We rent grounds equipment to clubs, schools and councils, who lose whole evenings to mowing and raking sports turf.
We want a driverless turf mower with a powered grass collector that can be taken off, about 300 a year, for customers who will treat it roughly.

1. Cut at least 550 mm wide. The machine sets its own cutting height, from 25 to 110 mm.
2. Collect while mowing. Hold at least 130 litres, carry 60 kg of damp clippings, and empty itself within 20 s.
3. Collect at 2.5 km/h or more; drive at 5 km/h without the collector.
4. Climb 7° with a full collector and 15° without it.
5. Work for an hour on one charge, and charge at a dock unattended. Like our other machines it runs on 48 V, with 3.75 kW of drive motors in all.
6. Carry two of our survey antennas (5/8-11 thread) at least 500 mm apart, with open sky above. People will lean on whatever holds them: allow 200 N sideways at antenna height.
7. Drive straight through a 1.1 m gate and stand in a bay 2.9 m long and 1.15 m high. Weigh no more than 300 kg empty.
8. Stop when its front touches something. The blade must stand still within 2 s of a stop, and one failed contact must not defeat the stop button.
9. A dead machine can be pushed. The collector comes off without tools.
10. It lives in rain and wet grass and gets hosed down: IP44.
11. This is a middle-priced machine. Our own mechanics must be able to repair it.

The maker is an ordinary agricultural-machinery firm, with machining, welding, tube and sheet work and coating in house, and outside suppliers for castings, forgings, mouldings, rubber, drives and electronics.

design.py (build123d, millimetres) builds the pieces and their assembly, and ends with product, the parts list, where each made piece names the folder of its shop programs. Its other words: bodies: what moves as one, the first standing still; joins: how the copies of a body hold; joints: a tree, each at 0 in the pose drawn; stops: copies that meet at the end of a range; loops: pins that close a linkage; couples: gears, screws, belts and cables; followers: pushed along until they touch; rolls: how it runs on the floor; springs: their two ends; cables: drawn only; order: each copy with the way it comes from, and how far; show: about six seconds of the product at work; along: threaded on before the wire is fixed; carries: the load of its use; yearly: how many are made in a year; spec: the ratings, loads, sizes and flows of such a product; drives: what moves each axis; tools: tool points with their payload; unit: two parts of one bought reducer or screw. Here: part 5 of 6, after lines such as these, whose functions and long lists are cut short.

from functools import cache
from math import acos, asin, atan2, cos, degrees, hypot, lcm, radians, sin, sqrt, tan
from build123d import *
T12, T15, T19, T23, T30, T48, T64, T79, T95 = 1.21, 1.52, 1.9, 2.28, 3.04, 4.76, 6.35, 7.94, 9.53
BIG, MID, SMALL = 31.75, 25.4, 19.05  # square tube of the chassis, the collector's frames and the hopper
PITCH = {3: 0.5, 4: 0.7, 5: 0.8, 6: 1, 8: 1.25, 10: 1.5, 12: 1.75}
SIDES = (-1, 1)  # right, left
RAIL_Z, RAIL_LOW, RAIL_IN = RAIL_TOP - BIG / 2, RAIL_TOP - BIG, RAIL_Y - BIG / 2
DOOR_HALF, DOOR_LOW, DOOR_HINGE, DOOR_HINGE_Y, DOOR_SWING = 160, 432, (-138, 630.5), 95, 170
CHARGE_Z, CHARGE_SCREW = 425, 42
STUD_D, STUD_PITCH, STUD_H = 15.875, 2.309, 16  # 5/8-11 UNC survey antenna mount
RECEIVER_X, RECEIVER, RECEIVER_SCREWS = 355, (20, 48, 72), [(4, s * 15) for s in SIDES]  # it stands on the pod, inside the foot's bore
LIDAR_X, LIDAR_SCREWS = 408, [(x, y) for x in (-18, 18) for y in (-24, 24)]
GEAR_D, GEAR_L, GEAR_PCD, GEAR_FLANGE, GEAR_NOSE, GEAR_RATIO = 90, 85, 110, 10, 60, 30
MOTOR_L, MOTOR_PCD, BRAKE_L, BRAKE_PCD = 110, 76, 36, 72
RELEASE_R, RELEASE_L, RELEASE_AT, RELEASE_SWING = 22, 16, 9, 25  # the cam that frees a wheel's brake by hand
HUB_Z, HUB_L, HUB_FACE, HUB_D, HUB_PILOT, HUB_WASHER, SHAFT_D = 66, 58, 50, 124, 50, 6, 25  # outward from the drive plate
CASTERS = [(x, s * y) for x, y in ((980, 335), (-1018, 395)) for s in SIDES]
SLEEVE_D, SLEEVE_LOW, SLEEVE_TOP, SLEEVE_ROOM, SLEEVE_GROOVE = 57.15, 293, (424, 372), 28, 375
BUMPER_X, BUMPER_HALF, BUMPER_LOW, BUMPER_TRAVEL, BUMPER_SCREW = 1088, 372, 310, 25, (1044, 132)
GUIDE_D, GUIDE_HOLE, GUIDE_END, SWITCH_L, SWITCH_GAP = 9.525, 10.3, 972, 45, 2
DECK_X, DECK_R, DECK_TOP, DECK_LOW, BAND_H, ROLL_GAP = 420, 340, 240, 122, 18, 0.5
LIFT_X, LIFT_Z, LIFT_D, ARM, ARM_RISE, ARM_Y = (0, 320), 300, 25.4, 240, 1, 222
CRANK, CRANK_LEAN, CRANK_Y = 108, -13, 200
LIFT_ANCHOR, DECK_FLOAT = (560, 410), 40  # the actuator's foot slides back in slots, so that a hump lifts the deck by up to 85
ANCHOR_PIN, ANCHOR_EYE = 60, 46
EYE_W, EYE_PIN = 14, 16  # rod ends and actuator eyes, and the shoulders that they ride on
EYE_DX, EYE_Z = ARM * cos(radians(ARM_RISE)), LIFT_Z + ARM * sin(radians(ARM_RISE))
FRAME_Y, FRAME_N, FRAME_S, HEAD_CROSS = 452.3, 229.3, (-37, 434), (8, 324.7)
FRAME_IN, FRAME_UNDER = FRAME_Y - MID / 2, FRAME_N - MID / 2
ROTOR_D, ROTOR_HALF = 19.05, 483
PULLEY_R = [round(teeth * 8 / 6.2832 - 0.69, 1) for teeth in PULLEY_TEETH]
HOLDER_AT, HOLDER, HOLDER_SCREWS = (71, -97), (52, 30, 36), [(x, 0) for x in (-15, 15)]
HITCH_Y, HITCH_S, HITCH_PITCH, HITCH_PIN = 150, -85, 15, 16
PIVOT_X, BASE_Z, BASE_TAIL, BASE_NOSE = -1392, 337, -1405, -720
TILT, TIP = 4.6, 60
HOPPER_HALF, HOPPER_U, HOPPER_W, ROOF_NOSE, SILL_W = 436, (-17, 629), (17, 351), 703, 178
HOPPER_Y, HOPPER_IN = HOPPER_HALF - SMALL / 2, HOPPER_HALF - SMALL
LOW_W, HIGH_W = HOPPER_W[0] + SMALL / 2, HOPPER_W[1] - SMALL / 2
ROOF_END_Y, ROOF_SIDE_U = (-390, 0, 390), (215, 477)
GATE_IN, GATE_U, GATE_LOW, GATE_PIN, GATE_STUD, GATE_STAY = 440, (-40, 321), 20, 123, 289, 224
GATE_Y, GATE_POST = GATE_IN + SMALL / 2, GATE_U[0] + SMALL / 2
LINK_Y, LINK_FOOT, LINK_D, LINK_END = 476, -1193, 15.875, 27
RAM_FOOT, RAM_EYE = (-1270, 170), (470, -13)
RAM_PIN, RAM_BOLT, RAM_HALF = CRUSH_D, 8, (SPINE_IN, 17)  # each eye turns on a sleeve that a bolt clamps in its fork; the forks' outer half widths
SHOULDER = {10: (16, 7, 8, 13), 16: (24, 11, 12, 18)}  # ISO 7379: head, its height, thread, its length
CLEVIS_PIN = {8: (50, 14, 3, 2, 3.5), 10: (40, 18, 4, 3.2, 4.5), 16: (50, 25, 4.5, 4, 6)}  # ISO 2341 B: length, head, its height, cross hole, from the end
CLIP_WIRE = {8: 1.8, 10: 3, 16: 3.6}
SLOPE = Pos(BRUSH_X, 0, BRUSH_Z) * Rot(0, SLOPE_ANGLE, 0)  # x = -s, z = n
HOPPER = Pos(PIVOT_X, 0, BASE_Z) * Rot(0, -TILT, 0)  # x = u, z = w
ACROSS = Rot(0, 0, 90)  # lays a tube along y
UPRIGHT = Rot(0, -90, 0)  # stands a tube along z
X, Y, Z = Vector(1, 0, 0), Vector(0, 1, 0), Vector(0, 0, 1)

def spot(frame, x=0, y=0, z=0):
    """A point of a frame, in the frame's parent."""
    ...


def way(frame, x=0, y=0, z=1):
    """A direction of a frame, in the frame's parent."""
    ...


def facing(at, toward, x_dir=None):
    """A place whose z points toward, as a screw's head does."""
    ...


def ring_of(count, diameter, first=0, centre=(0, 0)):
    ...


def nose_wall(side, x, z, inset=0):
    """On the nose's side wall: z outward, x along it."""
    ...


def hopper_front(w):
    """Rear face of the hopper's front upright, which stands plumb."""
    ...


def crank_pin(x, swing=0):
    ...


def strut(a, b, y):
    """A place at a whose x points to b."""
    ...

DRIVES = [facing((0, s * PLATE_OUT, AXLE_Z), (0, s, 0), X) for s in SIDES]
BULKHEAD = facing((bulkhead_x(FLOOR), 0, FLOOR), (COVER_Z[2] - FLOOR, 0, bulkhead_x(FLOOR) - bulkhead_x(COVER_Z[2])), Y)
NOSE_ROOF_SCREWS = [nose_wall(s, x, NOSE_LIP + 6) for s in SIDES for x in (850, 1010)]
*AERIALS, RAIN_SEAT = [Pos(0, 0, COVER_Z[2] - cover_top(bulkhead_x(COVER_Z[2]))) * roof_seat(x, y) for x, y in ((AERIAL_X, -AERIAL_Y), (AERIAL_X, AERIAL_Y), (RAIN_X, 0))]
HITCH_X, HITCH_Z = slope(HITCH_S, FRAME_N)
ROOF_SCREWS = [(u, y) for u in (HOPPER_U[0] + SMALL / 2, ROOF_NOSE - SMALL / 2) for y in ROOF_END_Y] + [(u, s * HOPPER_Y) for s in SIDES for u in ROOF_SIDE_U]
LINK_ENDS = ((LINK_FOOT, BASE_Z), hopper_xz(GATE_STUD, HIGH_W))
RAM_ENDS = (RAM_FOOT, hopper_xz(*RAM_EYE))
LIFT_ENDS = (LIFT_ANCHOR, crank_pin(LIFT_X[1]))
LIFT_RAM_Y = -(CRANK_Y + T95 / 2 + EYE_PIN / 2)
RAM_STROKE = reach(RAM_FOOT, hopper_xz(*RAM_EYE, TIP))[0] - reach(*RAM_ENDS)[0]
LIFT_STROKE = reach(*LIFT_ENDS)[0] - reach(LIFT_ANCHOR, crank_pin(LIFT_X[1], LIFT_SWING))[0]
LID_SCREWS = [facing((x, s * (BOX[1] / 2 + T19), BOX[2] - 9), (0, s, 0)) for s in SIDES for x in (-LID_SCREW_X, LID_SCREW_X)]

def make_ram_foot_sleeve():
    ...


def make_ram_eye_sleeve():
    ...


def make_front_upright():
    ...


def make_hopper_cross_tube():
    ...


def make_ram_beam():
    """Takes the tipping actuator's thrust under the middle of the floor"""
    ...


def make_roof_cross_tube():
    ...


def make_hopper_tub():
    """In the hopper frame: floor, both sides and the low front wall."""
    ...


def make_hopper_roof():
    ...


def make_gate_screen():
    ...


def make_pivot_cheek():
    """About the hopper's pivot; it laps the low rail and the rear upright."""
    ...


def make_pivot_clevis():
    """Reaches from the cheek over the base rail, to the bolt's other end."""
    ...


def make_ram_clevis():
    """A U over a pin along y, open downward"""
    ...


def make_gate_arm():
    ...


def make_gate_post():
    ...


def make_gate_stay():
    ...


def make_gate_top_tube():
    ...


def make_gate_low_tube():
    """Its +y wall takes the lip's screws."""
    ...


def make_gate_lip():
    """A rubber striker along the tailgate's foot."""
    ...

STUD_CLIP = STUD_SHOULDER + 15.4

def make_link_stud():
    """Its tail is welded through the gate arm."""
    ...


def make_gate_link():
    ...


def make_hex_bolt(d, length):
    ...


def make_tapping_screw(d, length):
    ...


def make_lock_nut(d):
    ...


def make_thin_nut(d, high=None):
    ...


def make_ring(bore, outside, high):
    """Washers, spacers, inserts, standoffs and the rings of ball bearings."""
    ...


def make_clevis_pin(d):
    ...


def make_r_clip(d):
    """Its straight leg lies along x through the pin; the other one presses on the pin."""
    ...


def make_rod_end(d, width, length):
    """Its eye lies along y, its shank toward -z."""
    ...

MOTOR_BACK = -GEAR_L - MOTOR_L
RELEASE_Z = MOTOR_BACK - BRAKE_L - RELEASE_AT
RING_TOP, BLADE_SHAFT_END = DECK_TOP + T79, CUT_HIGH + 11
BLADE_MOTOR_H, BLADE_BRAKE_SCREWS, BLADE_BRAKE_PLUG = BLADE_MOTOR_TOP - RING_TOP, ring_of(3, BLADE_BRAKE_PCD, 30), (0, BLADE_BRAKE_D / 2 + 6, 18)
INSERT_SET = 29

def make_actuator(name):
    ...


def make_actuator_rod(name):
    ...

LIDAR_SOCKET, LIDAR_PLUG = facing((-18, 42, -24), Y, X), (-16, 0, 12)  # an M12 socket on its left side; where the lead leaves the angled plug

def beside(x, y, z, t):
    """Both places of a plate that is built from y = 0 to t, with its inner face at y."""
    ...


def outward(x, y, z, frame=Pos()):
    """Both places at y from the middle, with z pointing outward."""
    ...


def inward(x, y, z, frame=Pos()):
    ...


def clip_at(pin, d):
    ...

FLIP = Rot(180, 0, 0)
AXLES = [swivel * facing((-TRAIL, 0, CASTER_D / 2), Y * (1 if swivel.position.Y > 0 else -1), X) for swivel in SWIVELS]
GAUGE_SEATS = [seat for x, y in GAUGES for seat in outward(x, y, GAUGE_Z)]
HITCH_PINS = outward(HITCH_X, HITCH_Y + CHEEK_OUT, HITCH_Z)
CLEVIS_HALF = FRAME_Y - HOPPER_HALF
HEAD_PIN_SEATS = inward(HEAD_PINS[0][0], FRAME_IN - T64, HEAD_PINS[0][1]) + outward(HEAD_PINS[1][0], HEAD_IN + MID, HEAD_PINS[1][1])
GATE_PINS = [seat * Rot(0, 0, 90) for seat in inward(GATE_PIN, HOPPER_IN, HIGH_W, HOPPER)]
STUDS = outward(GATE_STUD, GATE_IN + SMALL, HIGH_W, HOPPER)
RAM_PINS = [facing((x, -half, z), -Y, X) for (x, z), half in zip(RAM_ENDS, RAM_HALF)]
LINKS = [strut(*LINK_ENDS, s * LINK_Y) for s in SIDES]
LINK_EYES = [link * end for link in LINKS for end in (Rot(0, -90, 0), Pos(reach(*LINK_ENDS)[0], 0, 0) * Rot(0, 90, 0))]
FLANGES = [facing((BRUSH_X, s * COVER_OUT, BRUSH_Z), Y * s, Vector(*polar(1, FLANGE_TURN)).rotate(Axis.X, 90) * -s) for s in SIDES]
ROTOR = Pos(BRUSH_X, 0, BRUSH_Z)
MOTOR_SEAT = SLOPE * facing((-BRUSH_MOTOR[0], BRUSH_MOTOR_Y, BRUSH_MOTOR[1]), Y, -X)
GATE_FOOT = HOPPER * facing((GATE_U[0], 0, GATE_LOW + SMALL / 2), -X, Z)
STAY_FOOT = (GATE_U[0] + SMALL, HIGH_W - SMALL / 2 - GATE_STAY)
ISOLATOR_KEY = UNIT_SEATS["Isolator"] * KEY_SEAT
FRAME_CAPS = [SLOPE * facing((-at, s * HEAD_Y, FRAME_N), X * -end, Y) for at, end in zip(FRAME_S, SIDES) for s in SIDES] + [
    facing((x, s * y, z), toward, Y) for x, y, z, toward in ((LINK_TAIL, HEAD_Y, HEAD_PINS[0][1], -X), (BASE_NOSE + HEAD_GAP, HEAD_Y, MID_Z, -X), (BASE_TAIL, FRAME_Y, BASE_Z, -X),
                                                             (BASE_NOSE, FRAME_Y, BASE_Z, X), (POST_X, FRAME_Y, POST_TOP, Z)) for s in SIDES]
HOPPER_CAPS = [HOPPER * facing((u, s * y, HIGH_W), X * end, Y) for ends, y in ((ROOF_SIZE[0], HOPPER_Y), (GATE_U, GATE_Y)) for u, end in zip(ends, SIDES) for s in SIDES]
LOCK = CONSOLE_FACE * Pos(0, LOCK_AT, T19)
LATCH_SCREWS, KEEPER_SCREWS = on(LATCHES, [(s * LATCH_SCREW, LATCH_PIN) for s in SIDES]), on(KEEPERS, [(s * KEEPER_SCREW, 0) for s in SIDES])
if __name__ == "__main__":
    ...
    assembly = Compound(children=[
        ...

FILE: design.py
        *[HOPPER * Pos(hopper_front(LOW_W + SMALL / 2) + SMALL / 2 / cos(radians(TILT)), s * HOPPER_Y, LOW_W + SMALL / 2) * Rot(0, TILT - 90, 0) * make_front_upright() for s in SIDES],  # Front upright
        *[HOPPER * Pos(u, -HOPPER_IN, LOW_W) * ACROSS * make_hopper_cross_tube() for u in (HOPPER_U[0] + SMALL / 2, HOPPER_U[1] - SMALL / 2)],  # Hopper cross tube
        HOPPER * Pos(RAM_EYE[0], -HOPPER_IN, HOPPER_W[0] + SMALL - BIG / 2) * ACROSS * make_ram_beam(),  # Ram beam-1
        HOPPER * Pos(hopper_front(SILL_W) + SMALL / 2 / cos(radians(TILT)), -HOPPER_IN, SILL_W) * Rot(0, TILT, 0) * ACROSS * make_hopper_cross_tube(),  # Hopper cross tube-3
        *[HOPPER * Pos(u, -HOPPER_IN, HIGH_W) * ACROSS * make_roof_cross_tube() for u in (HOPPER_U[0] + SMALL / 2, ROOF_NOSE - SMALL / 2)],  # Roof cross tube
        HOPPER * make_hopper_tub(),  # Hopper tub-1
        HOPPER * Pos(0, 0, HIGH_W + SMALL / 2) * make_hopper_roof(),  # Hopper roof-1
        *[HOPPER * Pos(u, y, HIGH_W + SMALL / 2 + T12) * make_tapping_screw(4.8, 13) for u, y in ROOF_SCREWS],  # Roof screw
        *[HOPPER * at * make_pivot_cheek() for at in beside(0, HOPPER_HALF, 0, T30)],  # Pivot cheek
        *[HOPPER * Pos(0, s * FRAME_Y, 0) * Rot(0, 0, 90 - 90 * s) * make_pivot_clevis() for s in SIDES],  # Pivot clevis
        *[at * make_hex_bolt(10, 55) for at in outward(0, FRAME_Y + CLEVIS_HALF, 0, HOPPER)],  # Pivot bolt
        *[at * make_lock_nut(10) for at in inward(0, HOPPER_HALF, 0, HOPPER)],  # Pivot nut
        HOPPER * Pos(RAM_EYE[0], 0, RAM_EYE[1]) * make_ram_clevis(),  # Ram clevis-1
        strut(*RAM_ENDS, 0) * make_actuator("tip"),  # Tip actuator-1
        strut(*RAM_ENDS, 0) * make_actuator_rod("tip"),  # Tip rod-1
        RAM_PINS[0] * FLIP * Pos(0, 0, T48) * make_ram_foot_sleeve(),  # Ram foot sleeve-1
        RAM_PINS[1] * FLIP * Pos(0, 0, T30) * make_ram_eye_sleeve(),  # Ram eye sleeve-1
        RAM_PINS[0] * make_hex_bolt(RAM_BOLT, 80),  # Ram foot bolt-1
        RAM_PINS[1] * make_hex_bolt(RAM_BOLT, 45),  # Ram eye bolt-1
        *[at * FLIP * Pos(0, 0, 2 * half) * make_lock_nut(RAM_BOLT) for at, half in zip(RAM_PINS, RAM_HALF)],  # Ram nut
        # tailgate
        *[HOPPER * Pos(GATE_U[0], s * GATE_Y, HIGH_W) * make_gate_arm() for s in SIDES],  # Gate arm
        *[HOPPER * Pos(GATE_POST, s * GATE_Y, GATE_LOW) * UPRIGHT * make_gate_post() for s in SIDES],  # Gate post
        *[HOPPER * Pos(STAY_FOOT[0], s * GATE_Y, STAY_FOOT[1]) * Rot(0, -45, 0) * make_gate_stay() for s in SIDES],  # Gate stay
        HOPPER * Pos(GATE_POST, -GATE_IN, HIGH_W) * ACROSS * make_gate_top_tube(),  # Gate top tube-1
        HOPPER * Pos(GATE_POST, -GATE_IN, GATE_LOW + SMALL / 2) * ACROSS * make_gate_low_tube(),  # Gate low tube-1
        HOPPER * facing((GATE_U[0] + SMALL + T12, 0, 0), -X, Z) * make_gate_screen(),  # Gate screen-1
        GATE_FOOT * Pos(3, 0, 0) * make_gate_lip(),  # Gate lip-1
        *[GATE_FOOT * Pos(0, y, 3) * make_tapping_screw(4.8, 13) for y in ROOF_END_Y],  # Lip screw
        *[at * make_clevis_pin(8) for at in GATE_PINS],  # Gate pin
        *[clip_at(at, 8) * make_r_clip(8) for at in GATE_PINS],  # Gate clip
        *[at * make_ring(8.2, 16, 3) for y in (HOPPER_HALF, GATE_IN + SMALL) for at in outward(GATE_PIN, y + 0.2, HIGH_W, HOPPER)],  # Gate spacer
        *[at * make_link_stud() for at in STUDS],  # Link stud
        *[at * Pos(0, 0, STUD_CLIP - 2.9) * make_ring(8.4, 16, 1.6) for at in STUDS],  # Stud washer
        *[at * Pos(0, 0, STUD_CLIP) * make_r_clip(8) for at in STUDS],  # Stud clip
        *[at * Pos(LINK_END, 0, 0) * make_gate_link() for at in LINKS],  # Gate link
        *[at * make_rod_end(8, 12, 42) for at in LINK_EYES],  # Link eye
        *[at * Pos(0, 0, -LINK_END) * make_thin_nut(8) for at in LINK_EYES],  # Link nut
        *[at * make_hex_bolt(8, 55) for at in outward(LINK_FOOT, LINK_Y + 6.2, BASE_Z)],  # Link bolt
        *[at * make_lock_nut(8) for at in inward(LINK_FOOT, FRAME_IN, BASE_Z)],  # Link bolt nut
    ])


# ================================================================ pieces: each with its count
BODY_GREY, FRAME_GREY, DARK_GREY, PALE, BLACK = "#707274 paint", "#626466 paint", "#3c3e40 paint", "#c9cacb paint", "#1c1c1d paint"
ZINC, BARE, BLACK_PLASTIC, WHITE, RUBBER = "zinc steel", "aluminium", "black plastic", "#ececec plastic", "black rubber"
PLATE, SHEET = "mild steel S235", "steel DC01"
COUNT, PIECES = {}, {}


def made(material, finish, counts):
    for name, count in counts.items():
        COUNT[name], PIECES[name] = count, {"folder": name.lower().replace(" ", "_"), "material": material, "finish": finish}


def standard(sold_as, counts, **more):
    for name, count in counts.items():
        COUNT[name], PIECES[name] = count, {"bought": sold_as, **more}


def bought(sold_as, count, parts, finish=ZINC, material="steel", **more):
    """parts gives each piece of the unit its grams, or (grams, what sets it apart)."""
    for name, part in parts.items():
        grams, own = part if isinstance(part, tuple) else (part, {})
        standard(sold_as, {name: count}, **{"grams": grams, "finish": finish, "material": material, **more, **own})


def thread(d, start, end, male=False, points=((0, 0),), pitch=None):
    """Threads along z."""
    return {"threads": [{"male": male, "d": d, "pitch": pitch or PITCH[d], "from": [x, y, start], "to": [x, y, end]} for x, y in points]}


def cross_thread(d, start, end, z=0):
    return {"threads": [{"male": False, "d": d, "pitch": PITCH[d], "from": [0, start, z], "to": [0, end, z]}]}


made(PLATE, FRAME_GREY, {
    "Frame rail": 2, "Nose rail": 2, "Frame cross tube": 3, "Drive plate": 2, "Shaft hanger": 2, "Belly pan": 1, "Hitch receiver": 2, "Receiver strut": 2,
    "Right outrigger": 1, "Left outrigger": 1, "Floor": 1, "Actuator post": 2, "Fork crown": 4, "Fork leg": 8, "Front sleeve": 2, "Rear sleeve": 2, "Front beam": 1,
    "Bumper lug": 2, "Bumper": 1, "Spring guide": 2, "Deck top": 1, "Deck skirt": 1, "Deck band": 1, "Motor ring": 1, "Rear gauge shelf": 4,
    "Front gauge shelf": 4, "Gauge plate": 4, "Deck hanger": 4, "Lift shaft": 2, "Lift arm": 4, "Lift crank": 3, "Arch": 1, "Arch brace": 2,
    "Dome neck": 1, "Hitch cheek": 4, "Hitch strap": 2, "Hitch lug": 2, "Slope tube": 2, "Head cross tube": 2, "Upper link": 2,
    "Lower link": 2, "Side plate": 2, "Hood packer": 4, "Motor bracket": 1, "Driver shelf": 1, "Round cover": 2, "Base rail": 2, "Base cross tube": 3,
    "Spine": 2, "Caster tube": 2, "Caster plate": 4, "Ram plate": 2, "Post": 2, "Post stay": 2, "Upper post lug": 2, "Lower post lug": 2, "Rest bar": 2,
    "Hopper low rail": 2, "Hopper top rail": 2, "Rear upright": 2, "Front upright": 2, "Hopper cross tube": 3, "Roof cross tube": 2, "Pivot clevis": 2,
    "Ram clevis": 1, "Gate arm": 2, "Gate post": 2, "Gate stay": 2, "Gate top tube": 1, "Gate low tube": 1, "Link stud": 2, "Rail sleeve": 6, "Link sleeve": 2,
    "Pivot sleeve": 2, "Ram beam": 1, "Nose tube": 2, "Bulkhead rib": 2, "Cover guide": 8, "Receiver sleeve": 12, "Hitch boss": 2, "Pivot cheek": 2, "Leg bracket": 1})
made(PLATE, ZINC, {"Wheel hub": 2, "Front spacer": 2, "Rear spacer": 2, "Tie rod": 1, "Rotor shaft": 1, "Rotor disc": 4, "Tine bar": 6, "Motor nut plate": 1,
                   "Ram foot sleeve": 1, "Ram eye sleeve": 1, "Switch bar": 1})
made("alloy steel 42CrMo4", ZINC, {"Front stem": 2, "Rear stem": 2})  # from quenched and tempered bar
made("steel C45", ZINC, {"Blade adapter": 1, "Blade washer": 1})
made("alloy steel 42CrMo4", "blackened steel", {"Blade": 1})
made("spring steel", "blackened steel", {"Bumper spring": 2})
made(SHEET, FRAME_GREY, {"Bulkhead": 1, "Battery tray": 1, "Antenna bar": 1, "Sensor pod": 1, "Hood": 1, "Hood cheek": 2, "Chute floor": 1, "Flap strip": 1, "Gate screen": 1,
                         "Belt guard": 1, "Frame cap": 14, "Hopper cap": 8})
made(SHEET, BODY_GREY, {"Hopper tub": 1, "Right wing": 1, "Left wing": 1, "Right liner": 1, "Left liner": 1})
made(SHEET, DARK_GREY, {"Console": 1, "Console back": 1, "Console door": 1})
made(SHEET, ZINC, {"Battery strap": 2})
made("aluminium 5052-H32", BODY_GREY, {"Top cover": 1, "Nose pan": 1, "Nose roof": 1, "Motor cover": 1, "Hopper roof": 1})
made("aluminium 5052-H32", PALE, {"Right panel": 1, "Left panel": 1})
made("aluminium 5052-H32", BARE, {"Electronics box": 1, "Box lid": 1, "Cover stiffener": 1})
made("aluminium 6061-T6", FRAME_GREY, {"Arch socket": 2, "Clamp left half": 2, "Clamp right half": 2, "Antenna post": 2, "Dome foot": 1})
made("aluminium 6061-T6", BLACK, {"Gate link": 2})
made("ASA", WHITE, {"Dome": 1})
made("ASA", BLACK_PLASTIC, {"Dome bowl": 1})
made("acrylic", "#5fe07a plastic", {"Light ring": 1})
made("rubber EPDM", RUBBER, {"Flap": 1, "Gate lip": 1})
made("foam", RUBBER, {"Lid gasket": 1})
made("FR4", "green", {"Control board": 1})

for size, counts in {
    "ISO4762 M4x45": {"Brake screw": 6}, "ISO4762 M5x12": {"Unit screw": 16, "Traction screw": 4, "Shelf screw": 4},
    "ISO4762 M5x20": {"Wheel motor screw": 8}, "ISO4762 M5x35": {"Blade brake screw": 3}, "ISO4762 M6x12": {"Socket screw": 6, "Round cover screw": 12}, "ISO4762 M6x25": {"Brush motor screw": 4},
    "ISO4762 M8x16": {"Stem screw": 4, "Blade motor screw": 4}, "ISO4762 M8x20": {"Gearbox screw": 8}, "ISO4762 M8x55": {"Brace screw": 2},
    "ISO4762 M10x16": {"Wheel screw": 8}, "ISO4762 M10x25": {"Hub screw": 2},
    "ISO7380 M3x6": {"Board screw": 4, "Lidar screw": 4, "Receiver screw": 2}, "ISO7380 M4x8": {"Neck screw": 3, "Latch screw": 8, "Keeper screw": 8, "Lid screw": 4, "Nose roof screw": 4},
    "ISO7380 M5x8": {"Box screw": 2, "Console screw": 4}, "ISO7380 M5x10": {"Charge screw": 2, "Cover screw": 2, "Holder screw": 2},
    "ISO7380 M5x12": {"Strip screw": 18, "Motor cover screw": 4, "Switch bar screw": 2}, "ISO7380 M5x16": {"Flap screw": 4, "Wash port screw": 2}, "ISO7380 M5x40": {"Clamp screw": 6},
    "ISO7380 M6x10": {"Strap screw": 4}, "ISO7380 M6x55": {"Bar screw": 2}, "ISO7380 M8x16": {"Post screw": 2}, "ISO7380 M10x30": {"Flange screw": 4},
    "ISO4017 M8x25": {"Leg bolt": 2}, "ISO4017 M8x55": {"Beam bolt": 4, "Link bolt": 2}, "ISO4017 M10x55": {"Hitch bolt": 4}, "ISO4017 M12x25": {"Stem bolt": 4},
    "ISO10642 M12x40": {"Blade bolt": 1},
    "ISO4026 M6x6": {"Insert set screw": 2}, "ISO4026 M6x10": {"Pulley set screw": 2}, "ISO4026 M8x12": {"Arch set screw": 2},
    "CLINCH M4": {"Latch nut": 8, "Keeper nut": 8, "Lid nut": 4, "Nose roof nut": 4}, "CLINCH M5": {"Floor nut": 22, "Pan nut": 4, "Shelf nut": 4},
    "CLINCH M6": {"Strap nut": 4, "Side plate nut": 12}, "TAPPING 4.8x13": {"Nose screw": 4, "Roof screw": 10, "Lip screw": 3},
    "ISO7040 M5": {"Flap nut": 4, "Cover nut": 2, "Wash port nut": 2}, "ISO7040 M6": {"Bar nut": 2, "Buffer nut": 2}, "ISO7040 M8": {"Beam nut": 4, "Link bolt nut": 2, "Ram nut": 2, "Anchor nut": 1, "Leg nut": 2},
    "ISO7040 M10": {"Hitch nut": 4, "Flange nut": 4, "Pivot nut": 2}, "ISO7040 M12": {"Axle nut": 4, "Gauge nut": 4},
    "ISO4035 M8": {"Aerial nut": 4, "Link nut": 4}, "ISO4035 M10": {"Deck eye nut": 8}, "ISO4035 M12x1": {"Switch nut": 4},
    "ISO7089 M8": {"Stud washer": 2, "Anchor washer": 1}, "ISO7089 M10": {"Seat washer": 2}, "STANDOFF M3x10": {"Standoff": 4},
}.items():
    standard(size, counts, finish=ZINC)
standard("GLAND M16", {"Gland": 7})

ALLOY, NYLON = {"finish": BARE, "material": "aluminium"}, {"finish": BLACK_PLASTIC, "material": "PA6"}
SEALED, SOFT = {"finish": BLACK, "material": "aluminium"}, {"finish": RUBBER, "material": "rubber"}
SHAFT_END = HUB_Z + HUB_L - 1
bought("planetary gearbox 30:1, frame 90, 120 N m, sealed", 2, {
    "Gearbox": (2400, thread(5, -GEAR_L, 15 - GEAR_L, points=ring_of(4, MOTOR_PCD, 45))), "Gearbox shaft": (1500, thread(10, SHAFT_END, SHAFT_END - 25)), "Gearbox sun": 150})
bought("brushless motor 48 V 750 W 3000 rpm 2.4 N m with encoder, IP65", 2, {
    "Wheel motor": (2200, {**SEALED, **thread(4, MOTOR_BACK, MOTOR_BACK + 12, points=ring_of(3, BRAKE_PCD, 60))}), "Wheel rotor": 950})
bought("spring-applied brake 48 V 20 W 6 N m with latching hand release", 2, {"Brake": 950, "Brake disc": 70, "Brake release": (150, {"threads": [
    {"male": False, "d": 8, "pitch": PITCH[8], "from": [-RELEASE_R, 0, RELEASE_Z], "to": [15 - RELEASE_R, 0, RELEASE_Z]}]})})
bought("handle rod M8 x 70 with ball knob", 2, {"Release handle": 38}, **thread(8, 0, -12, True))
bought("spring-applied brake 48 V 28 W 12 N m, 3600 rpm, sealed", 1, {"Blade brake": 1500, "Blade brake disc": 120})
bought("brushless motor 48 V 1500 W 2800 rpm 5.1 N m with Hall sensors and brake shaft, IP65", 1, {
    "Blade motor": (4800, {**SEALED, **thread(5, BLADE_MOTOR_H, BLADE_MOTOR_H - 11, points=BLADE_BRAKE_SCREWS)}),
    "Blade rotor": (2400, thread(12, BLADE_SHAFT_END - RING_TOP, BLADE_SHAFT_END - RING_TOP + 30))})
bought("brushless geared motor 48 V 750 W 1000 rpm 7.2 N m with Hall sensors, IP65", 1, {"Brush motor": (3900, SEALED), "Brush motor shaft": 600})
bought("linear actuator 48 V 1500 N 4 mm/s, 50 stroke, self-locking, with end switches and potentiometer", 1, {"Lift actuator": (900, ALLOY), "Lift rod": 200})
bought("linear actuator 48 V 3000 N 13 mm/s, 200 stroke, self-locking, with end switches", 1, {"Tip actuator": (2300, ALLOY), "Tip rod": 700})
bought("turf wheel 13 x 6.50-6, four holes on 100", 2, {"Drive tyre": (2700, SOFT), "Drive rim": 1600})
bought("caster wheel 4.10/3.50-4 with ball bearings, bright", 2, {"Front tyre": (1000, SOFT), "Front rim": 650, "Front axle": 200})
bought("caster wheel 4.10/3.50-4 with ball bearings, black", 2, {"Rear tyre": (1000, SOFT), "Rear rim": (650, {"finish": BLACK}), "Rear axle": 200})
bought("anti-scalp wheel 125 x 44, bore 16", 4, {"Gauge wheel": 230}, **NYLON)
bought("ball bearing 6004-2RS", 8, {"Swivel inner ring": 22, "Swivel outer ring": 47})
bought("flange bearing UCFL204-12", 2, {"Flange bearing": 320, "Bearing insert": (130, cross_thread(6, 15, ROTOR_D / 2, INSERT_SET))})
bought("timing pulley HTD 8M-15, 22 teeth, bore 16", 1, {"Motor pulley": (110, cross_thread(6, PULLEY_R[0], 8))}, **ALLOY)
bought("timing pulley HTD 8M-15, 44 teeth, bore 19.05", 1, {"Brush pulley": (440, cross_thread(6, PULLEY_R[1], ROTOR_D / 2))}, **ALLOY)
bought("timing belt HTD 920-8M-15", 1, {"Belt": 80}, **SOFT)
bought("parallel key 3/16 x 3/4 inch", 1, {"Rotor key": 3})
bought("sweeper strip brush 800 long, 2 mm spring wire", 6, {"Tine strip": 420}, "blackened steel")
bought("rod end M10 male, bore 10", 4, {"Deck eye": 60}, **thread(10, -16, -48, True))
bought("rod end M8 male, bore 8", 4, {"Link eye": 35}, **thread(8, -13, -42, True))
bought("flat-head shoulder screw M8, shoulder 10 x 4", 2, {"Bumper screw": 12}, **thread(8, 0, -11, True))
for d, length, count, name, grams in ((10, 10, 2, "Tie screw", 21), (10, EYE_PIN, 4, "Arm screw", 25), (10, EYE_PIN, 1, "Actuator screw", 25), (10, ANCHOR_PIN, 1, "Anchor screw", 52),
                                      (16, 12, 4, "Lift pivot", 70), (16, 30, 4, "Gauge axle", 98)):
    bought(f"shoulder screw ISO 7379 {d} x {length}, M{SHOULDER[d][2]}", count, {name: grams}, **thread(SHOULDER[d][2], 0, -SHOULDER[d][3], True))
for d, length, threaded, count, name, grams in ((10, 55, 26, 2, "Pivot bolt", 45), (8, 45, 22, 1, "Ram eye bolt", 23), (8, 80, 22, 1, "Ram foot bolt", 37), (12, 140, 36, 4, "Axle bolt", 138)):
    bought(f"hexagon bolt ISO 4014 M{d} x {length}", count, {name: grams}, **thread(d, threaded - length, -length, True))
bought("blind rivet nut M5, flat head", 4, {"Rivet nut": 2}, set=True, **thread(5, 0, -11))
bought("self-clinching keyhole pin for 1.5 sheet", 4, {"Panel pin": 1}, PALE)  # its flush head is coated with the panel
bought("deck wash port with hose nipple", 1, {"Wash port": 55})
bought("screw-down parking leg 1500 N, 200 travel, with crank and side flange", 1, {"Parking leg": 1700})
bought("spring pin ISO 8752 6 x 14", 2, {"Drive pin": 2}, material="spring steel")
bought("flanged plain bush 16 x 18 x 10", 4, {"Lift bush": 5, "Hitch bush": 5}, "bronze", "bronze")
bought("shaft end washer 10.5 x 36 x 6", 2, {"Hub washer": 44})
bought("washer ISO 7093 M8", 4, {"Stem washer": 6})
bought("spacer 8.2 x 16 x 3", 4, {"Gate spacer": 1}, **NYLON)
bought("weld-in tube insert M8 for 31.75 x 2.1 tube", 2, {"Brace insert": 85}, FRAME_GREY, **thread(8, 0, 20))
for size, count, name, grams in ((16, 2, "Hitch pin", 94), (10, 4, "Head pin", 32), (8, 2, "Gate pin", 23)):
    bought(f"clevis pin ISO 2341 B {size} x {CLEVIS_PIN[size][0]}", count, {name: grams})
for size, count, name in ((16, 2, "Hitch clip"), (10, 4, "Head clip"), (8, 2, "Gate clip"), (8, 2, "Stud clip")):
    bought(f"R-clip {CLIP_WIRE[size]} mm for a {size} pin", count, {name: round(0.7 * CLIP_WIRE[size] ** 2)}, material="spring steel", flexible=CLIP_WIRE[size] < 2)
bought("grommet for a 30 hole in 3 mm sheet", 4, {"Grommet": 5}, **SOFT)
bought("cable bush for a 24 hole", 1, {"Cable bush": 4}, **SOFT)
bought("cable bush for a 12 hole", 2, {"Lead bush": 1}, **SOFT)
bought("cable bush for an 8 hole", 1, {"Pod bush": 1}, **SOFT)
bought("grommet for a 20 hole in 2 mm sheet", 1, {"Nose grommet": 2}, **SOFT)
bought("self-adhesive foam tape 30 x 6", 2, {"Battery pad": 6}, RUBBER, "foam")
bought("quarter-turn cam lock M16 with detent, IP65", 1, {"Lock body": (16, thread(16, -T19, 3, True, pitch=1)), "Lock cam": 18})
bought("bezel nut M16 x 1", 1, {"Lock bezel": 3}, **thread(16, 0, 3, pitch=1))
bought("rubber dust cap for a 42 bore", 4, {"Dust cap": 14}, **SOFT)
bought("rubber buffer 22 x 26 with M6 stud", 2, {"Buffer": 18}, **SOFT, **thread(6, -2, -35, True))
bought("stainless weld-on hinge 34 long with 170 degree stop", 2, {"Hinge foot": 25, "Hinge leaf": 15}, "stainless steel")
bought("rubber T-handle draw latch", 4, {"Latch base": (18, {"finish": BLACK}), "Latch strap": (35, SOFT), "Latch keeper": (12, {"finish": BLACK})})
bought("lithium pack 48 V 2 kWh with BMS, thermistors and fuse, IP67", 2, {"Battery": 16000}, BLACK_PLASTIC, "ABS")
bought("battery isolator 48 V 200 A with detent and removable key, IP67", 1, {"Isolator": 330, "Isolator key": 12}, **NYLON)
bought("fuse box 48 V 200 A with way fuses (50 A, 40 A, 3 x 30 A, 2 x 10 A, 3 A), brake relay with 12 V coil and CAN hub, IP67", 1, {"Fuse box": 650}, **NYLON)
bought("contactor 48 V 200 A with mirror contact, 12 V coil, sealed", 1, {"Contactor": 550}, **NYLON)
bought("precharge relay 48 V with resistor and contactor output, sealed", 1, {"Precharger": 90}, **NYLON)
bought("brushless driver 48 V 35 A peak with safe torque off and separately fed brake output, CAN", 2, {"Traction driver": 420}, **ALLOY)
bought("brushless driver 48 V 80 A peak with safe torque off and separately fed brake output, CAN", 1, {"Blade driver": 1000}, **ALLOY)
bought("brushless driver 48 V 35 A peak with safe torque off, CAN", 1, {"Brush driver": 650}, **ALLOY)
bought("DC motor driver 48 V 8 A with enable input, CAN", 2, {"Actuator driver": 160}, **ALLOY)
bought("converter 48 V to 12 V 10 A", 1, {"Converter": 330}, **ALLOY)
bought("navigation computer 12 V 20 W with modem and inertial unit", 1, {"Computer": 650}, **SEALED)
bought("dual-antenna RTK receiver 12 V 5 W with status light", 1, {"Receiver": 140}, **NYLON, **thread(3, 0, 6, points=RECEIVER_SCREWS))
bought("GNSS survey antenna, 5/8-11 mount", 2, {"Antenna": 380}, WHITE, "ASA", **thread(STUD_D, 0, STUD_H + 3, pitch=STUD_PITCH))
bought("lidar 360 degrees, 12 V 6.5 W", 1, {"Lidar": 265}, **SEALED, threads=[
    *thread(3, 0, -6, points=LIDAR_SCREWS)["threads"], {"male": True, "d": 12, "pitch": 1, "from": LIDAR_SOCKET.position, "to": spot(LIDAR_SOCKET, 0, 0, -9)}])
bought("angled M12 plug, moulded on its lead", 1, {"Lidar plug": 18}, **NYLON, **thread(12, -7, 0, pitch=1))
bought("rain sensor with two contacts, M8 stud", 1, {"Rain sensor": 12}, **thread(8, 0, -10, True))
bought("radio aerial 89 long, M8 stud", 2, {"Aerial": 25}, **NYLON, **thread(8, 0, -10, True))
bought("radio aerial 72 long, M8 stud", 1, {"Whip aerial": 15}, **NYLON, **thread(8, 0, -10, True))
bought("LED strip 12 V 2 W, green, IP67", 2, {"Light strip": 16}, "#4fd8a8 plastic", "PC")
bought("emergency stop button 22 mm, two break contacts", 1, {"Stop button": 45}, "#d0202a plastic", "PA6", **thread(22, 0, -14, True, pitch=1.5))
bought("push button 22 mm, 12 V, IP67", 1, {"Power button": 40}, "stainless steel", **thread(22, 0, -14, True, pitch=1.5))
bought("self-testing inductive safety switch M12, 12 V, 4 mm range", 2, {"Bumper switch": 40}, **thread(12, -4, 6 - SWITCH_L, True, pitch=1))
bought("charging contact block 48 V 30 A with blocking diode", 1, {"Charge block": 160}, **NYLON, **thread(5, 0, 10, points=[(s * CHARGE_SCREW, 0) for s in SIDES]))
bought("sealed connector 48 V 50 A with four signal pins", 1, {"Tow socket": (45, thread(28, 0, 14, True, pitch=1.5)), "Tow plug": 45}, **NYLON)
bought("parking socket for a 50 A plug", 1, {"Plug holder": 50}, DARK_GREY, "PA6", **thread(5, 0, 10, points=HOLDER_SCREWS))
for d, high, count, name, grams in ((16, 5, 7, "Gland nut", 2), (22, 5, 2, "Button nut", 2), (28, 6, 1, "Socket nut", 3)):
    bought(f"lock nut M{d} x 1.5", count, {name: grams}, **NYLON, **thread(d, 0, high, pitch=1.5))


def every(*names):
    """All copies of each name; a name with a number is that copy."""
    return [copy for name in names for copy in ([f"{name}-{k + 1}" for k in range(COUNT[name])] if name in COUNT else [name])]


def share(k, parts, *names):
    """The copies that belong to the k-th of so many like assemblies."""
    return [copy for name in names for copy in every(name)[k * COUNT[name] // parts:(k + 1) * COUNT[name] // parts]]


def joined(how, *chains):
    """Each chain is 'piece: others'; copies are paired off in turn, the fewer ones over again."""
    joins = []
    for chain in chains:
        first, others = chain.split(": ")
        for other in others.split(", "):
            a, b = every(first), every(other)
            joins += [[a[k % len(a)], b[k % len(b)], how] for k in range(lcm(len(a), len(b)))]
    return joins


# Frames and plates are MIG welded in jigs, sheet is stitch welded; the weldments are coated afterwards.
# Every screw without a lock nut is set in medium threadlocker; that is not listed as a join
JOINS = [
    *joined("weld",
            "Frame rail: Nose rail, Frame cross tube, Drive plate, Shaft hanger, Floor", "Frame rail-1: Right outrigger", "Frame rail-2: Left outrigger",
            "Frame rail-1: Rail sleeve-1", "Frame rail-2: Rail sleeve-2", "Nose rail-1: Rail sleeve-3, Rail sleeve-5", "Nose rail-2: Rail sleeve-4, Rail sleeve-6",
            "Belly pan: Drive plate, Hitch receiver", "Hitch receiver: Receiver sleeve", "Receiver strut: Hitch receiver, Frame cross tube-1", "Floor: Frame cross tube, Bulkhead, Battery tray, Actuator post, Cover guide, Bulkhead rib",
            "Bulkhead: Bulkhead rib, Nose tube", "Floor: Right liner, Left liner, Right wing, Left wing", "Right wing: Right liner", "Left wing: Left liner",
            "Front beam: Front sleeve, Bumper lug", "Bumper: Spring guide",
            "Deck skirt: Deck top, Deck band, Rear gauge shelf, Front gauge shelf",
            "Gauge plate-1: Rear gauge shelf-1, Rear gauge shelf-3", "Gauge plate-2: Rear gauge shelf-2, Rear gauge shelf-4",
            "Gauge plate-3: Front gauge shelf-1, Front gauge shelf-3", "Gauge plate-4: Front gauge shelf-2, Front gauge shelf-4",
            *[f"{crown}: {leg}" for k, crown in enumerate(every("Fork crown")) for leg in share(k, 4, "Fork leg")], "Deck top: Motor ring, Deck hanger",
            "Lift shaft-1: Lift arm-1, Lift arm-2, Lift crank-1", "Lift shaft-2: Lift arm-3, Lift arm-4, Lift crank-2, Lift crank-3",
            "Console: Hinge foot, Console back", "Console door: Hinge leaf", "Sensor pod: Antenna bar, Dome neck", "Arch brace: Brace insert",
            "Hitch strap-1: Hitch cheek-1, Hitch cheek-2", "Hitch strap-2: Hitch cheek-3, Hitch cheek-4", "Hitch boss-1: Hitch cheek-1, Hitch cheek-2", "Hitch boss-2: Hitch cheek-3, Hitch cheek-4",
            "Slope tube: Head cross tube-1, Head cross tube-2, Upper link, Lower link, Side plate", "Side plate: Lower link, Hood", "Belt guard: Slope tube-2, Lower link-2",
            "Head cross tube-1: Hitch lug, Leg bracket, Hood packer-1, Hood packer-2", "Head cross tube-2: Hood packer-3, Hood packer-4", "Head cross tube: Motor bracket, Driver shelf",
            "Hood: Hood packer, Hood cheek", "Hood cheek: Chute floor", "Rotor shaft: Rotor disc", *[f"{disc}: Tine bar" for disc in every("Rotor disc")],
            "Base rail: Link sleeve, Pivot sleeve, Base cross tube, Caster tube, Caster plate, Post, Post stay", "Spine: Base cross tube-1, Base cross tube-2, Caster tube, Ram plate",
            "Caster plate: Caster tube, Rear sleeve", "Post: Post stay, Upper post lug, Lower post lug", "Rest bar: Base cross tube-2, Base cross tube-3",
            "Hopper low rail: Hopper cross tube-1, Hopper cross tube-2, Ram beam, Rear upright, Front upright, Pivot cheek", "Pivot cheek: Rear upright, Pivot clevis",
            "Hopper tub: Hopper cross tube-1, Ram beam, Rear upright",
            "Hopper top rail: Rear upright, Front upright, Roof cross tube-1, Roof cross tube-2", "Front upright: Hopper cross tube-3, Hopper tub", "Ram beam: Ram clevis",
            "Gate arm: Gate post, Gate stay, Gate top tube, Link stud", "Gate post: Gate stay, Gate low tube", "Gate screen: Gate top tube, Gate low tube"),
    *[[cap, capped, "weld"] for cap, capped in zip(every("Frame cap", "Hopper cap"), every(
        "Slope tube", "Slope tube", "Upper link", "Lower link", "Base rail", "Base rail", "Post", "Hopper top rail", "Hopper top rail", "Gate arm", "Gate arm"))],
    *joined("press", "Drive plate-1: Lift bush-1", "Drive plate-2: Lift bush-2", "Shaft hanger-1: Lift bush-3", "Shaft hanger-2: Lift bush-4",
            "Hitch lug-1: Hitch bush-1, Hitch bush-2", "Hitch lug-2: Hitch bush-3, Hitch bush-4", "Blade adapter: Drive pin", "Electronics box: Standoff", "Left outrigger: Cable bush",
            "Antenna bar: Lead bush", "Sensor pod: Pod bush", "Floor: Floor nut, Strap nut, Latch nut", "Belly pan: Pan nut", "Driver shelf: Shelf nut", "Side plate: Side plate nut",
            "Electronics box: Lid nut", "Nose pan: Nose roof nut", "Right panel: Panel pin-1, Panel pin-3", "Left panel: Panel pin-2, Panel pin-4"),
    *[[cover, nut, "press"] for k, cover in enumerate(every("Right panel", "Left panel", "Top cover", "Top cover")) for nut in share(k, 4, "Keeper nut")],
    *[[sleeve, copy, "press"] for k, sleeve in enumerate(every("Front sleeve", "Rear sleeve")) for copy in share(k, 4, "Swivel outer ring", "Dust cap")],
    *[[tube_copy, nut, "stake"] for k, tube_copy in enumerate(reversed(every("Head cross tube"))) for nut in share(k, 2, "Rivet nut")],
    *joined("glue", "Dome foot: Dome bowl", "Battery strap: Battery pad", "Nose pan: Light strip", "Light ring: Dome bowl, Dome", "Box lid: Lid gasket"),
    *joined("clamp", "Clamp right half: Arch, Arch brace", "Clamp left half: Arch",
            "Hitch pin: Hitch clip", "Head pin: Head clip", "Gate pin: Gate clip", "Link stud: Stud clip"),
]

# ================================================================ bodies and joints
HANDS, CORNERS = ("right", "left"), ("front right", "front left", "rear right", "rear left")
STEMS, SPACERS, TYRES, RIMS, SPINDLES = (every(f"Front {name}", f"Rear {name}") for name in ("stem", "spacer", "tyre", "rim", "axle"))
BODIES = {
    "mower": every("Floor"),
    **{f"{hand} wheel": share(k, 2, "Gearbox shaft", "Wheel hub", "Hub washer", "Hub screw", "Drive rim", "Drive tyre", "Wheel screw") for k, hand in enumerate(HANDS)},
    **{f"{hand} rotor": share(k, 2, "Gearbox sun", "Wheel rotor", "Brake disc") for k, hand in enumerate(HANDS)},
    **{f"{corner} fork": [STEMS[k], SPACERS[k], SPINDLES[k], *share(k, 4, "Fork crown", "Fork leg", "Stem bolt", "Swivel inner ring", "Stem washer", "Stem screw", "Axle bolt", "Axle nut")] for k, corner in enumerate(CORNERS)},
    **{f"{corner} caster": [TYRES[k], RIMS[k]] for k, corner in enumerate(CORNERS)},
    **{f"{hand} brake release": share(k, 2, "Brake release", "Release handle") for k, hand in enumerate(HANDS)},
    "bumper": every("Bumper", "Spring guide", "Switch bar", "Switch bar screw"), "isolator key": every("Isolator key"),
    "door": every("Console door", "Hinge leaf", "Lock body", "Lock bezel"), "door lock": every("Lock cam"),
    "rear lift shaft": [*share(0, 2, "Lift shaft", "Lift arm", "Lift pivot", "Arm screw", "Tie screw"), "Lift crank-1"],
    "front lift shaft": [*share(1, 2, "Lift shaft", "Lift arm", "Lift pivot", "Arm screw", "Tie screw"), "Actuator screw-1", "Lift crank-2", "Lift crank-3"],
    "tie rod": every("Tie rod"), "lift actuator": every("Lift actuator", "Anchor screw", "Anchor washer", "Anchor nut"), "lift rod": every("Lift rod"),
    "deck": every("Deck top", "Deck skirt", "Deck band", "Motor ring", "Rear gauge shelf", "Front gauge shelf", "Gauge plate", "Gauge axle", "Gauge nut", "Deck hanger",
                  "Deck eye", "Deck eye nut", "Blade motor", "Blade motor screw", "Blade brake", "Blade brake screw", "Wash port", "Wash port screw", "Wash port nut"),
    "blade": every("Blade rotor", "Blade brake disc", "Blade adapter", "Drive pin", "Blade", "Blade washer", "Blade bolt"),
    **{f"gauge wheel {k + 1}": [copy] for k, copy in enumerate(every("Gauge wheel"))},
    "collector": [*every(
        "Hitch lug", "Hitch bush", "Leg bracket", "Parking leg", "Leg bolt", "Leg nut", "Slope tube", "Head cross tube", "Upper link", "Lower link", "Side plate", "Hood packer", "Hood", "Hood cheek", "Chute floor",
        "Frame cap", "Belt guard", "Plug holder", "Holder screw",
        "Motor bracket", "Motor nut plate", "Driver shelf", "Shelf nut", "Side plate nut", "Pivot sleeve", "Flap", "Flap strip", "Flap screw", "Flap nut", "Round cover", "Round cover screw", "Flange bearing", "Flange screw", "Flange nut",
        "Brush motor", "Brush motor screw", "Belt", "Brush driver", "Actuator driver-2", "Shelf screw", "Motor cover", "Gland-7", "Gland nut-7", "Motor cover screw", "Rivet nut",
        "Base rail", "Base cross tube", "Spine", "Caster tube", "Caster plate", "Rear sleeve", "Ram plate", "Post", "Post stay", "Upper post lug", "Lower post lug",
        "Rest bar", "Buffer", "Buffer nut", "Ram foot sleeve", "Ram foot bolt", "Ram nut-1", "Link sleeve", "Link bolt", "Link bolt nut"), *share(1, 2, "Swivel outer ring", "Dust cap")],
    "brush": every("Rotor shaft", "Rotor key", "Rotor disc", "Tine bar", "Tine strip", "Strip screw", "Bearing insert", "Insert set screw", "Brush pulley", "Pulley set screw-2"),
    "brush motor shaft": every("Brush motor shaft", "Motor pulley", "Pulley set screw-1"),
    "hopper": every(*share(0, 2, "Hopper cap"), "Hopper low rail", "Hopper top rail", "Rear upright", "Front upright", "Hopper cross tube", "Ram beam", "Roof cross tube", "Hopper tub", "Hopper roof", "Roof screw",
                    "Pivot cheek", "Pivot clevis", "Pivot bolt", "Pivot nut", "Ram clevis", "Ram eye sleeve", "Ram eye bolt", "Ram nut-2", "Gate spacer-1", "Gate spacer-2"),
    **{f"{name} pin {k + 1}": share(k, count, f"{name.title()} pin", f"{name.title()} clip") for name, count in (("hitch", 2), ("head", 4)) for k in range(count)},
    **{f"{hand} gate pin": [*share(k, 2, "Gate pin", "Gate clip"), f"Gate spacer-{k + 3}"] for k, hand in enumerate(HANDS)},
    "tip actuator": every("Tip actuator"), "tip rod": every("Tip rod"),
    "tailgate": every(*share(1, 2, "Hopper cap"), "Gate arm", "Gate post", "Gate stay", "Gate top tube", "Gate low tube", "Gate screen", "Gate lip", "Lip screw", "Link stud", "Stud washer", "Stud clip"),
    **{f"{hand} link": share(k, 2, "Gate link", "Link eye", "Link nut") for k, hand in enumerate(HANDS)},
}


def hinge(name, carrier, body, at, axis=Y, **more):
    return {"name": name, "type": "hinge", "on": carrier, "moves": body, "at": at, "axis": axis, **more}


def slide(name, carrier, body, at, axis, travel, **more):
    return {"name": name, "type": "slide", "on": carrier, "moves": body, "at": at, "axis": axis, "range": travel, **more}


def at_xz(point, y=0):
    return point[0], y, point[1]


LIFT_RAM, TIP_RAM = strut(*LIFT_ENDS, LIFT_RAM_Y), strut(*RAM_ENDS, 0)
JOINTS = [
    *[hinge(f"{hand} {part}", "mower", f"{hand} {part}", seat.position) for part in ("wheel", "rotor") for hand, seat in zip(HANDS, DRIVES)],
    *[hinge(f"{corner} swivel", ("mower", "collector")[k // 2], f"{corner} fork", (*CASTERS[k], SLEEVE_LOW), Z) for k, corner in enumerate(CORNERS)],
    *[hinge(f"{corner} caster", f"{corner} fork", f"{corner} caster", axle.position) for corner, axle in zip(CORNERS, AXLES)],
    slide("bumper", "mower", "bumper", (BUMPER_SCREW[0], 0, RAIL_LOW), -X, [0, BUMPER_TRAVEL]),
    hinge("door", "mower", "door", at_xz(DOOR_HINGE), range=[0, DOOR_SWING], after={"door lock": 90}, holds_by=every("Lock cam", "Console")),
    hinge("door lock", "door", "door lock", LOCK.position, way(LOCK), range=[0, 90], holds_by=every("Lock cam", "Lock body")),
    hinge("isolator", "mower", "isolator key", ISOLATOR_KEY.position, way(ISOLATOR_KEY), range=[0, 90], holds_by=every("Isolator key", "Isolator")),
    *[hinge(f"{hand} brake release", "mower", f"{hand} brake release", spot(seat, 0, 0, RELEASE_Z), range=[0, RELEASE_SWING], holds_by=share(k, 2, "Brake release", "Brake"))
      for k, (hand, seat) in enumerate(zip(HANDS, DRIVES))],
    slide("deck float", "mower", "lift actuator", LIFT_RAM.position, -X, {"slide": [0, DECK_FLOAT], "turn": [-2, 2]}, type="turn-slide", about=Y, after={"deck lift": -LIFT_STROKE}),
    slide("deck lift", "lift actuator", "lift rod", LIFT_RAM.position, way(LIFT_RAM, 1, 0, 0), [-LIFT_STROKE, 0]),
    *[hinge(f"{end} lift shaft", "mower", f"{end} lift shaft", (x, 0, LIFT_Z)) for end, x in zip(("rear", "front"), LIFT_X)],
    hinge("tie rod", "rear lift shaft", "tie rod", at_xz(crank_pin(LIFT_X[0]), CRANK_Y + T95)),
    hinge("deck", "rear lift shaft", "deck", (LIFT_X[0] + EYE_DX, 0, EYE_Z)),

    hinge("blade", "deck", "blade", (DECK_X, 0, DECK_TOP), -Z),
    *[hinge(f"gauge wheel {k + 1}", "deck", f"gauge wheel {k + 1}", seat.position) for k, seat in enumerate(GAUGE_SEATS)],
    hinge("hitch", "mower", "collector", (HITCH_X, 0, HITCH_Z), range=[-HITCH_PITCH, HITCH_PITCH]),
    hinge("brush", "collector", "brush", ROTOR.position, -Y),  # against the travel: it throws the clippings up under the hood
    hinge("brush motor", "collector", "brush motor shaft", MOTOR_SEAT.position, -Y),
    hinge("tip actuator", "collector", "tip actuator", TIP_RAM.position, -Y),
    slide("hopper tip", "tip actuator", "tip rod", TIP_RAM.position, way(TIP_RAM, 1, 0, 0), [0, RAM_STROKE]),
    hinge("hopper", "collector", "hopper", HOPPER.position, -Y),
    hinge("tailgate", "hopper", "tailgate", spot(HOPPER, GATE_PIN, 0, HIGH_W)),
    *[hinge(f"{name} pin {k + 1}", carrier, f"{name} pin {k + 1}", pin.position, holds_by="hand")
      for name, carrier, pins in (("hitch", "mower", HITCH_PINS), ("head", "collector", HEAD_PIN_SEATS)) for k, pin in enumerate(pins)],
    *[hinge(f"{hand} gate pin", "hopper", f"{hand} gate pin", pin.position, holds_by="hand") for hand, pin in zip(HANDS, GATE_PINS)],
    *[hinge(f"{hand} link", "collector", f"{hand} link", link.position) for hand, link in zip(HANDS, LINKS)],
]
LOOPS = [
    {"between": ["lift rod", "front lift shaft"], "at": at_xz(LIFT_ENDS[1], LIFT_RAM_Y), "axis": Y},
    {"between": ["tie rod", "front lift shaft"], "at": at_xz(LIFT_ENDS[1], CRANK_Y + T95), "axis": Y},
    {"between": ["deck", "front lift shaft"], "at": (LIFT_X[1] + EYE_DX, 0, EYE_Z), "axis": Y},
    {"between": ["tip rod", "hopper"], "at": at_xz(RAM_ENDS[1]), "axis": Y},
    *[{"between": [f"{hand} link", "tailgate"], "at": at_xz(LINK_ENDS[1], s * LINK_Y), "axis": Y} for hand, s in zip(HANDS, SIDES)],
]

# ================================================================ order of assembly
def put(names, *moves):
    """Copies, or a list of them, and the straight moves that lead from their place outward."""
    copies = every(*names.split(", ")) if isinstance(names, str) else names
    if len(moves) > 1:
        return {"put": copies, "path": moves}
    return {"put": copies, "from": moves[0].normalized(), "travel": moves[0].length}


def each(name, seats, travel):
    """The copies one by one, each along the z of its seat."""
    return [put([copy], way(seat) * travel) for copy, seat in zip(every(name), seats)]


def sided(name, travel):
    """The right copies from the right and the left ones from the left; with a negative travel from the inside."""
    return [put(every(name)[k::2], Y * s * travel) for k, s in enumerate(SIDES)]


def group(name, first, *steps):
    return {"group": name, "steps": [{"put": every(*first.split(", ")) if isinstance(first, str) else first}, *steps]}


def one(name, k):
    return every(name)[k]


UP_SLOPE, OFF_SLOPE, ALONG_HOPPER, OFF_HOPPER = way(SLOPE, -1, 0, 0), way(SLOPE), way(HOPPER, 1, 0, 0), way(HOPPER)
DOWN_CRANK = way(Rot(0, CRANK_LEAN, 0), 0, 0, -1)


def wheel_drive(k):
    out = Y * SIDES[k]
    return [group(f"{HANDS[k]} drive", share(k, 2, "Gearbox", "Gearbox shaft", "Gearbox sun"),
                  put(share(k, 2, "Wheel motor", "Wheel rotor"), out * -50), put(share(k, 2, "Wheel motor screw"), out * -140),
                  put(share(k, 2, "Brake", "Brake disc", "Brake release"), out * -40), put(share(k, 2, "Brake screw"), out * -70)),
            put(f"@{HANDS[k]} drive", out * 400), put(share(k, 2, "Gearbox screw"), out * 150)]


def drive_wheel(k):
    return [put(share(k, 2, *names), Y * SIDES[k] * 220) for names in (["Wheel hub"], ["Hub washer"], ["Hub screw"], ["Drive rim", "Drive tyre"], ["Wheel screw"])]


def caster(k):
    out, rings = way(AXLES[k]), [[one(f"Swivel {ring} ring", 2 * k + j) for ring in ("inner", "outer")] for j in (0, 1)]
    return [group(f"{CORNERS[k]} caster", one("Fork crown", k), put(share(k, 4, "Fork leg"), Z * -40), put(STEMS[k], Z * 40), put(one("Stem bolt", k), Z * -220),
                  put([TYRES[k], RIMS[k], SPINDLES[k]], Z * -200), put(one("Axle bolt", k), out * 170), put(one("Axle nut", k), out * -40)),
            put(rings[0], Z * -60), put(f"@{CORNERS[k]} caster", Z * -200), put(SPACERS[k], Z * 130), put(rings[1], Z * 60),
            *[put(one(name, k), Z * 70) for name in ("Stem washer", "Stem screw", "Dust cap")]]


def lift_shaft(k, cranks):
    return group(f"lift shaft {k + 1}", one("Lift shaft", k), *[put(f"Lift crank-{n}", Y * s * 80) for n, s in cranks],
                 *[put(one("Lift arm", 2 * k + j), Y * s * 60) for j, s in enumerate(SIDES)])


def bearing_end(k):
    out = Y * SIDES[k]
    return [group(f"{HANDS[k]} bearing end", one("Round cover", k), put(share(k, 2, "Flange bearing", "Bearing insert"), out * 40),
                  put(share(k, 2, "Flange screw"), out * -50), put(share(k, 2, "Flange nut"), out * 50)),
            put(f"@{HANDS[k]} bearing end", out * 80), put(one("Insert set screw", k), way(FLANGES[k], 0, 1, 0) * 30)]


def gate_link(k):
    along = way(LINKS[k], 1, 0, 0)
    ends = [group(f"link end {2 * k + j + 1}", one("Link eye", 2 * k + j), put(one("Link nut", 2 * k + j), along * -s * 30)) for j, s in enumerate(SIDES)]
    return [*ends, group(f"{HANDS[k]} link", one("Gate link", k), *[put(f"@link end {2 * k + j + 1}", along * s * 40) for j, s in enumerate(SIDES)]),
            put(f"@{HANDS[k]} link", Y * SIDES[k] * 50)]


CHASSIS = [
    {"put": ["Frame rail-1"]}, put("Frame cross tube", Y * 60), put("Frame rail-2", Y * 60), put("Nose rail", X * 60), put("Rail sleeve", Z * 50),
    put("Drive plate, Shaft hanger", Z * -60), put("Receiver strut", Z * -60), put("Hitch receiver", X * -150), *sided("Receiver sleeve", 50),
    group("belly pan", "Belly pan", put("Pan nut", X * -20)), put("@belly pan", Z * -300),
    put("Right outrigger", Y * -60), put("Left outrigger", Y * 60),
    group("floor", "Floor", put("Floor nut, Strap nut", Z * -20), *each("Latch nut", LATCH_SCREWS, -15)), put("@floor", Z * 80),
    put("Bulkhead, Battery tray, Actuator post, Cover guide, Right liner, Left liner", Z * 80), put("Right wing", Y * -80), put("Left wing", Y * 80),
    put("Bulkhead rib", X * -80), put("Nose tube", X * 40), put("Nose grommet", way(BULKHEAD) * 30),
    put(every("Grommet")[:3], Z * 40), put("Grommet-4", X * -40), *sided("Lift bush", -30),
    put("Traction driver", X * 200), put("Traction screw", X * 200),
    lift_shaft(0, [(1, 1)]), put("@lift shaft 1", DOWN_CRANK * 60, Z * -72, X * 107, Z * -250), lift_shaft(1, [(2, 1), (3, -1)]), put("@lift shaft 2", DOWN_CRANK * 60, Z * -200),
    *sided("Lift pivot", 200), *wheel_drive(0), *wheel_drive(1), put("Release handle", X * -110),
    group("front beam", "Front beam", put("Front sleeve", Z * 80), put("Bumper lug", Z * -40)), put("@front beam", Z * -150), put("Beam bolt", Z * 90), put("Beam nut", Z * -50),
    put("Bumper switch", X * 100), put(share(0, 2, "Switch nut"), X * 100), put(share(1, 2, "Switch nut"), X * -40, Z * -40),
    group("bumper", "Bumper", put("Spring guide", X * -60), put("Bumper spring", X * -120), put("Seat washer", X * -40)), put("@bumper", X * 140), put("Bumper screw", Z * 40),
    put("Switch bar", X * -20, Z * -60), put("Switch bar screw", X * -40),
    *caster(0), *caster(1),
]
DECK = [
    group("blade adapter", "Blade adapter", put("Drive pin", Z * -30)),
    *[group(f"deck eye {k + 1}", one("Deck eye", k), put(one("Deck eye nut", k), Z * -40)) for k in range(4)],
    group("deck", "Deck skirt", put("Deck top", Z * 40), put("Deck band", Z * -40), put("Motor ring, Deck hanger", Z * 40),
          *sided("Rear gauge shelf", 100), *sided("Front gauge shelf", 100), *sided("Gauge plate", 40), *[put(f"@deck eye {k + 1}", Z * 50) for k in range(4)],
          *[put(every("Deck eye nut")[4 + k::2], Z * -9, Y * s * 40) for k, s in enumerate(SIDES)], put("Blade motor, Blade rotor", Z * 150), put("Blade motor screw", Z * 120),
          put("Blade brake, Blade brake disc", Z * 50), put("Blade brake screw", Z * 60), put("Wash port", Z * 40), put("Wash port screw", Z * 40), put("Wash port nut", Z * -130),
          *[put(name, Z * -130) for name in ("@blade adapter", "Blade", "Blade washer", "Blade bolt")],
          *sided("Gauge wheel", 60), *sided("Gauge axle", 90),
          *[put([copy], way(seat) * -20, X * (-90, 90)[k // 2]) for k, (copy, seat) in enumerate(zip(every("Gauge nut"), GAUGE_SEATS))]),
    put("@deck", Z * -300), *sided("Arm screw", 60), put("Tie rod", Y * 15, Z * 300), put("Tie screw", Y * 28, Z * 40, Y * -60, Z * 260),
    put("Lift actuator, Lift rod", Z * 100), put("Actuator screw", Y * -40, Z * 60), put("Anchor screw", Y * -120), put("Anchor washer", Y * 30), put("Anchor nut", Y * 30),
]
NOSE = [
    group("nose", "Nose pan", *each("Nose roof nut", NOSE_ROOF_SCREWS, -15), put("Whip aerial", Z * -30), put("Aerial nut-4", Z * 60), *each("Light strip", [nose_wall(s, 0, 0) for s in SIDES], 30)),
    put("@nose", X * 300), put("Nose screw", Z * -40), put("Charge block", way(BULKHEAD) * 40), put("Charge screw", way(BULKHEAD) * -60),
    put("Aerial, Rain sensor", way(RAIN_SEAT) * 30), put(every("Aerial nut")[:3], way(RAIN_SEAT) * -15, X * -60),
    put("Nose roof", Z * 80), *each("Nose roof screw", NOSE_ROOF_SCREWS, 30),
]
ELECTRICS = [
    group("box lid", "Box lid", put("Lid gasket", Z * -40)),
    group("electronics box", "Electronics box", put("Standoff", Z * -30), *each("Lid nut", LID_SCREWS, -15), put(every("Gland")[:6], Y * 30), put(every("Gland nut")[:6], Y * -30, Z * 70),
          put("Control board", Z * 15, Y * -20, Z * 90), put("Board screw", Z * 100)),
    put("@electronics box", Z * 200), put("Box screw", Z * 200),
    put("Computer, Blade driver, Converter, Actuator driver-1, Fuse box, Contactor, Precharger", Z * 200), put("Isolator, Isolator key", Z * 200), put("Unit screw", Z * 200),
    put("@box lid", Z * 120), *[put(share(k, 2, "Lid screw"), Y * s * 25, Z * 100) for k, s in enumerate(SIDES)],
    put("Battery-1", Z * 200), put("Battery-2", Z * 200),
    *[step for k in (0, 1) for step in (group(f"strap {k + 1}", one("Battery strap", k), put(one("Battery pad", k), Z * -30)), put(f"@strap {k + 1}", Z * 200))],
    put("Strap screw", Z * 200), put("Tow socket, Tow plug", Z * -100), put("Socket nut", Z * 200),
    group("console", "Console", put("Console back", X * 40), put("Console door", Z * 40 - X * 40), put("Hinge foot, Hinge leaf", Z * 30),
          put("Lock body, Lock cam", way(LOCK) * -25, X * 150), put("Lock bezel", way(LOCK) * 20), put("Power button, Stop button", Z * 70), put("Button nut", Z * -270)),
    put("@console", Z * 250), put("Console screw", Z * 300),
]
KEEPER_NUTS, FRAME_CAPPING, HOPPER_CAPPING = each("Keeper nut", KEEPER_SCREWS, -20), each("Frame cap", FRAME_CAPS, 15), each("Hopper cap", HOPPER_CAPS, 15)
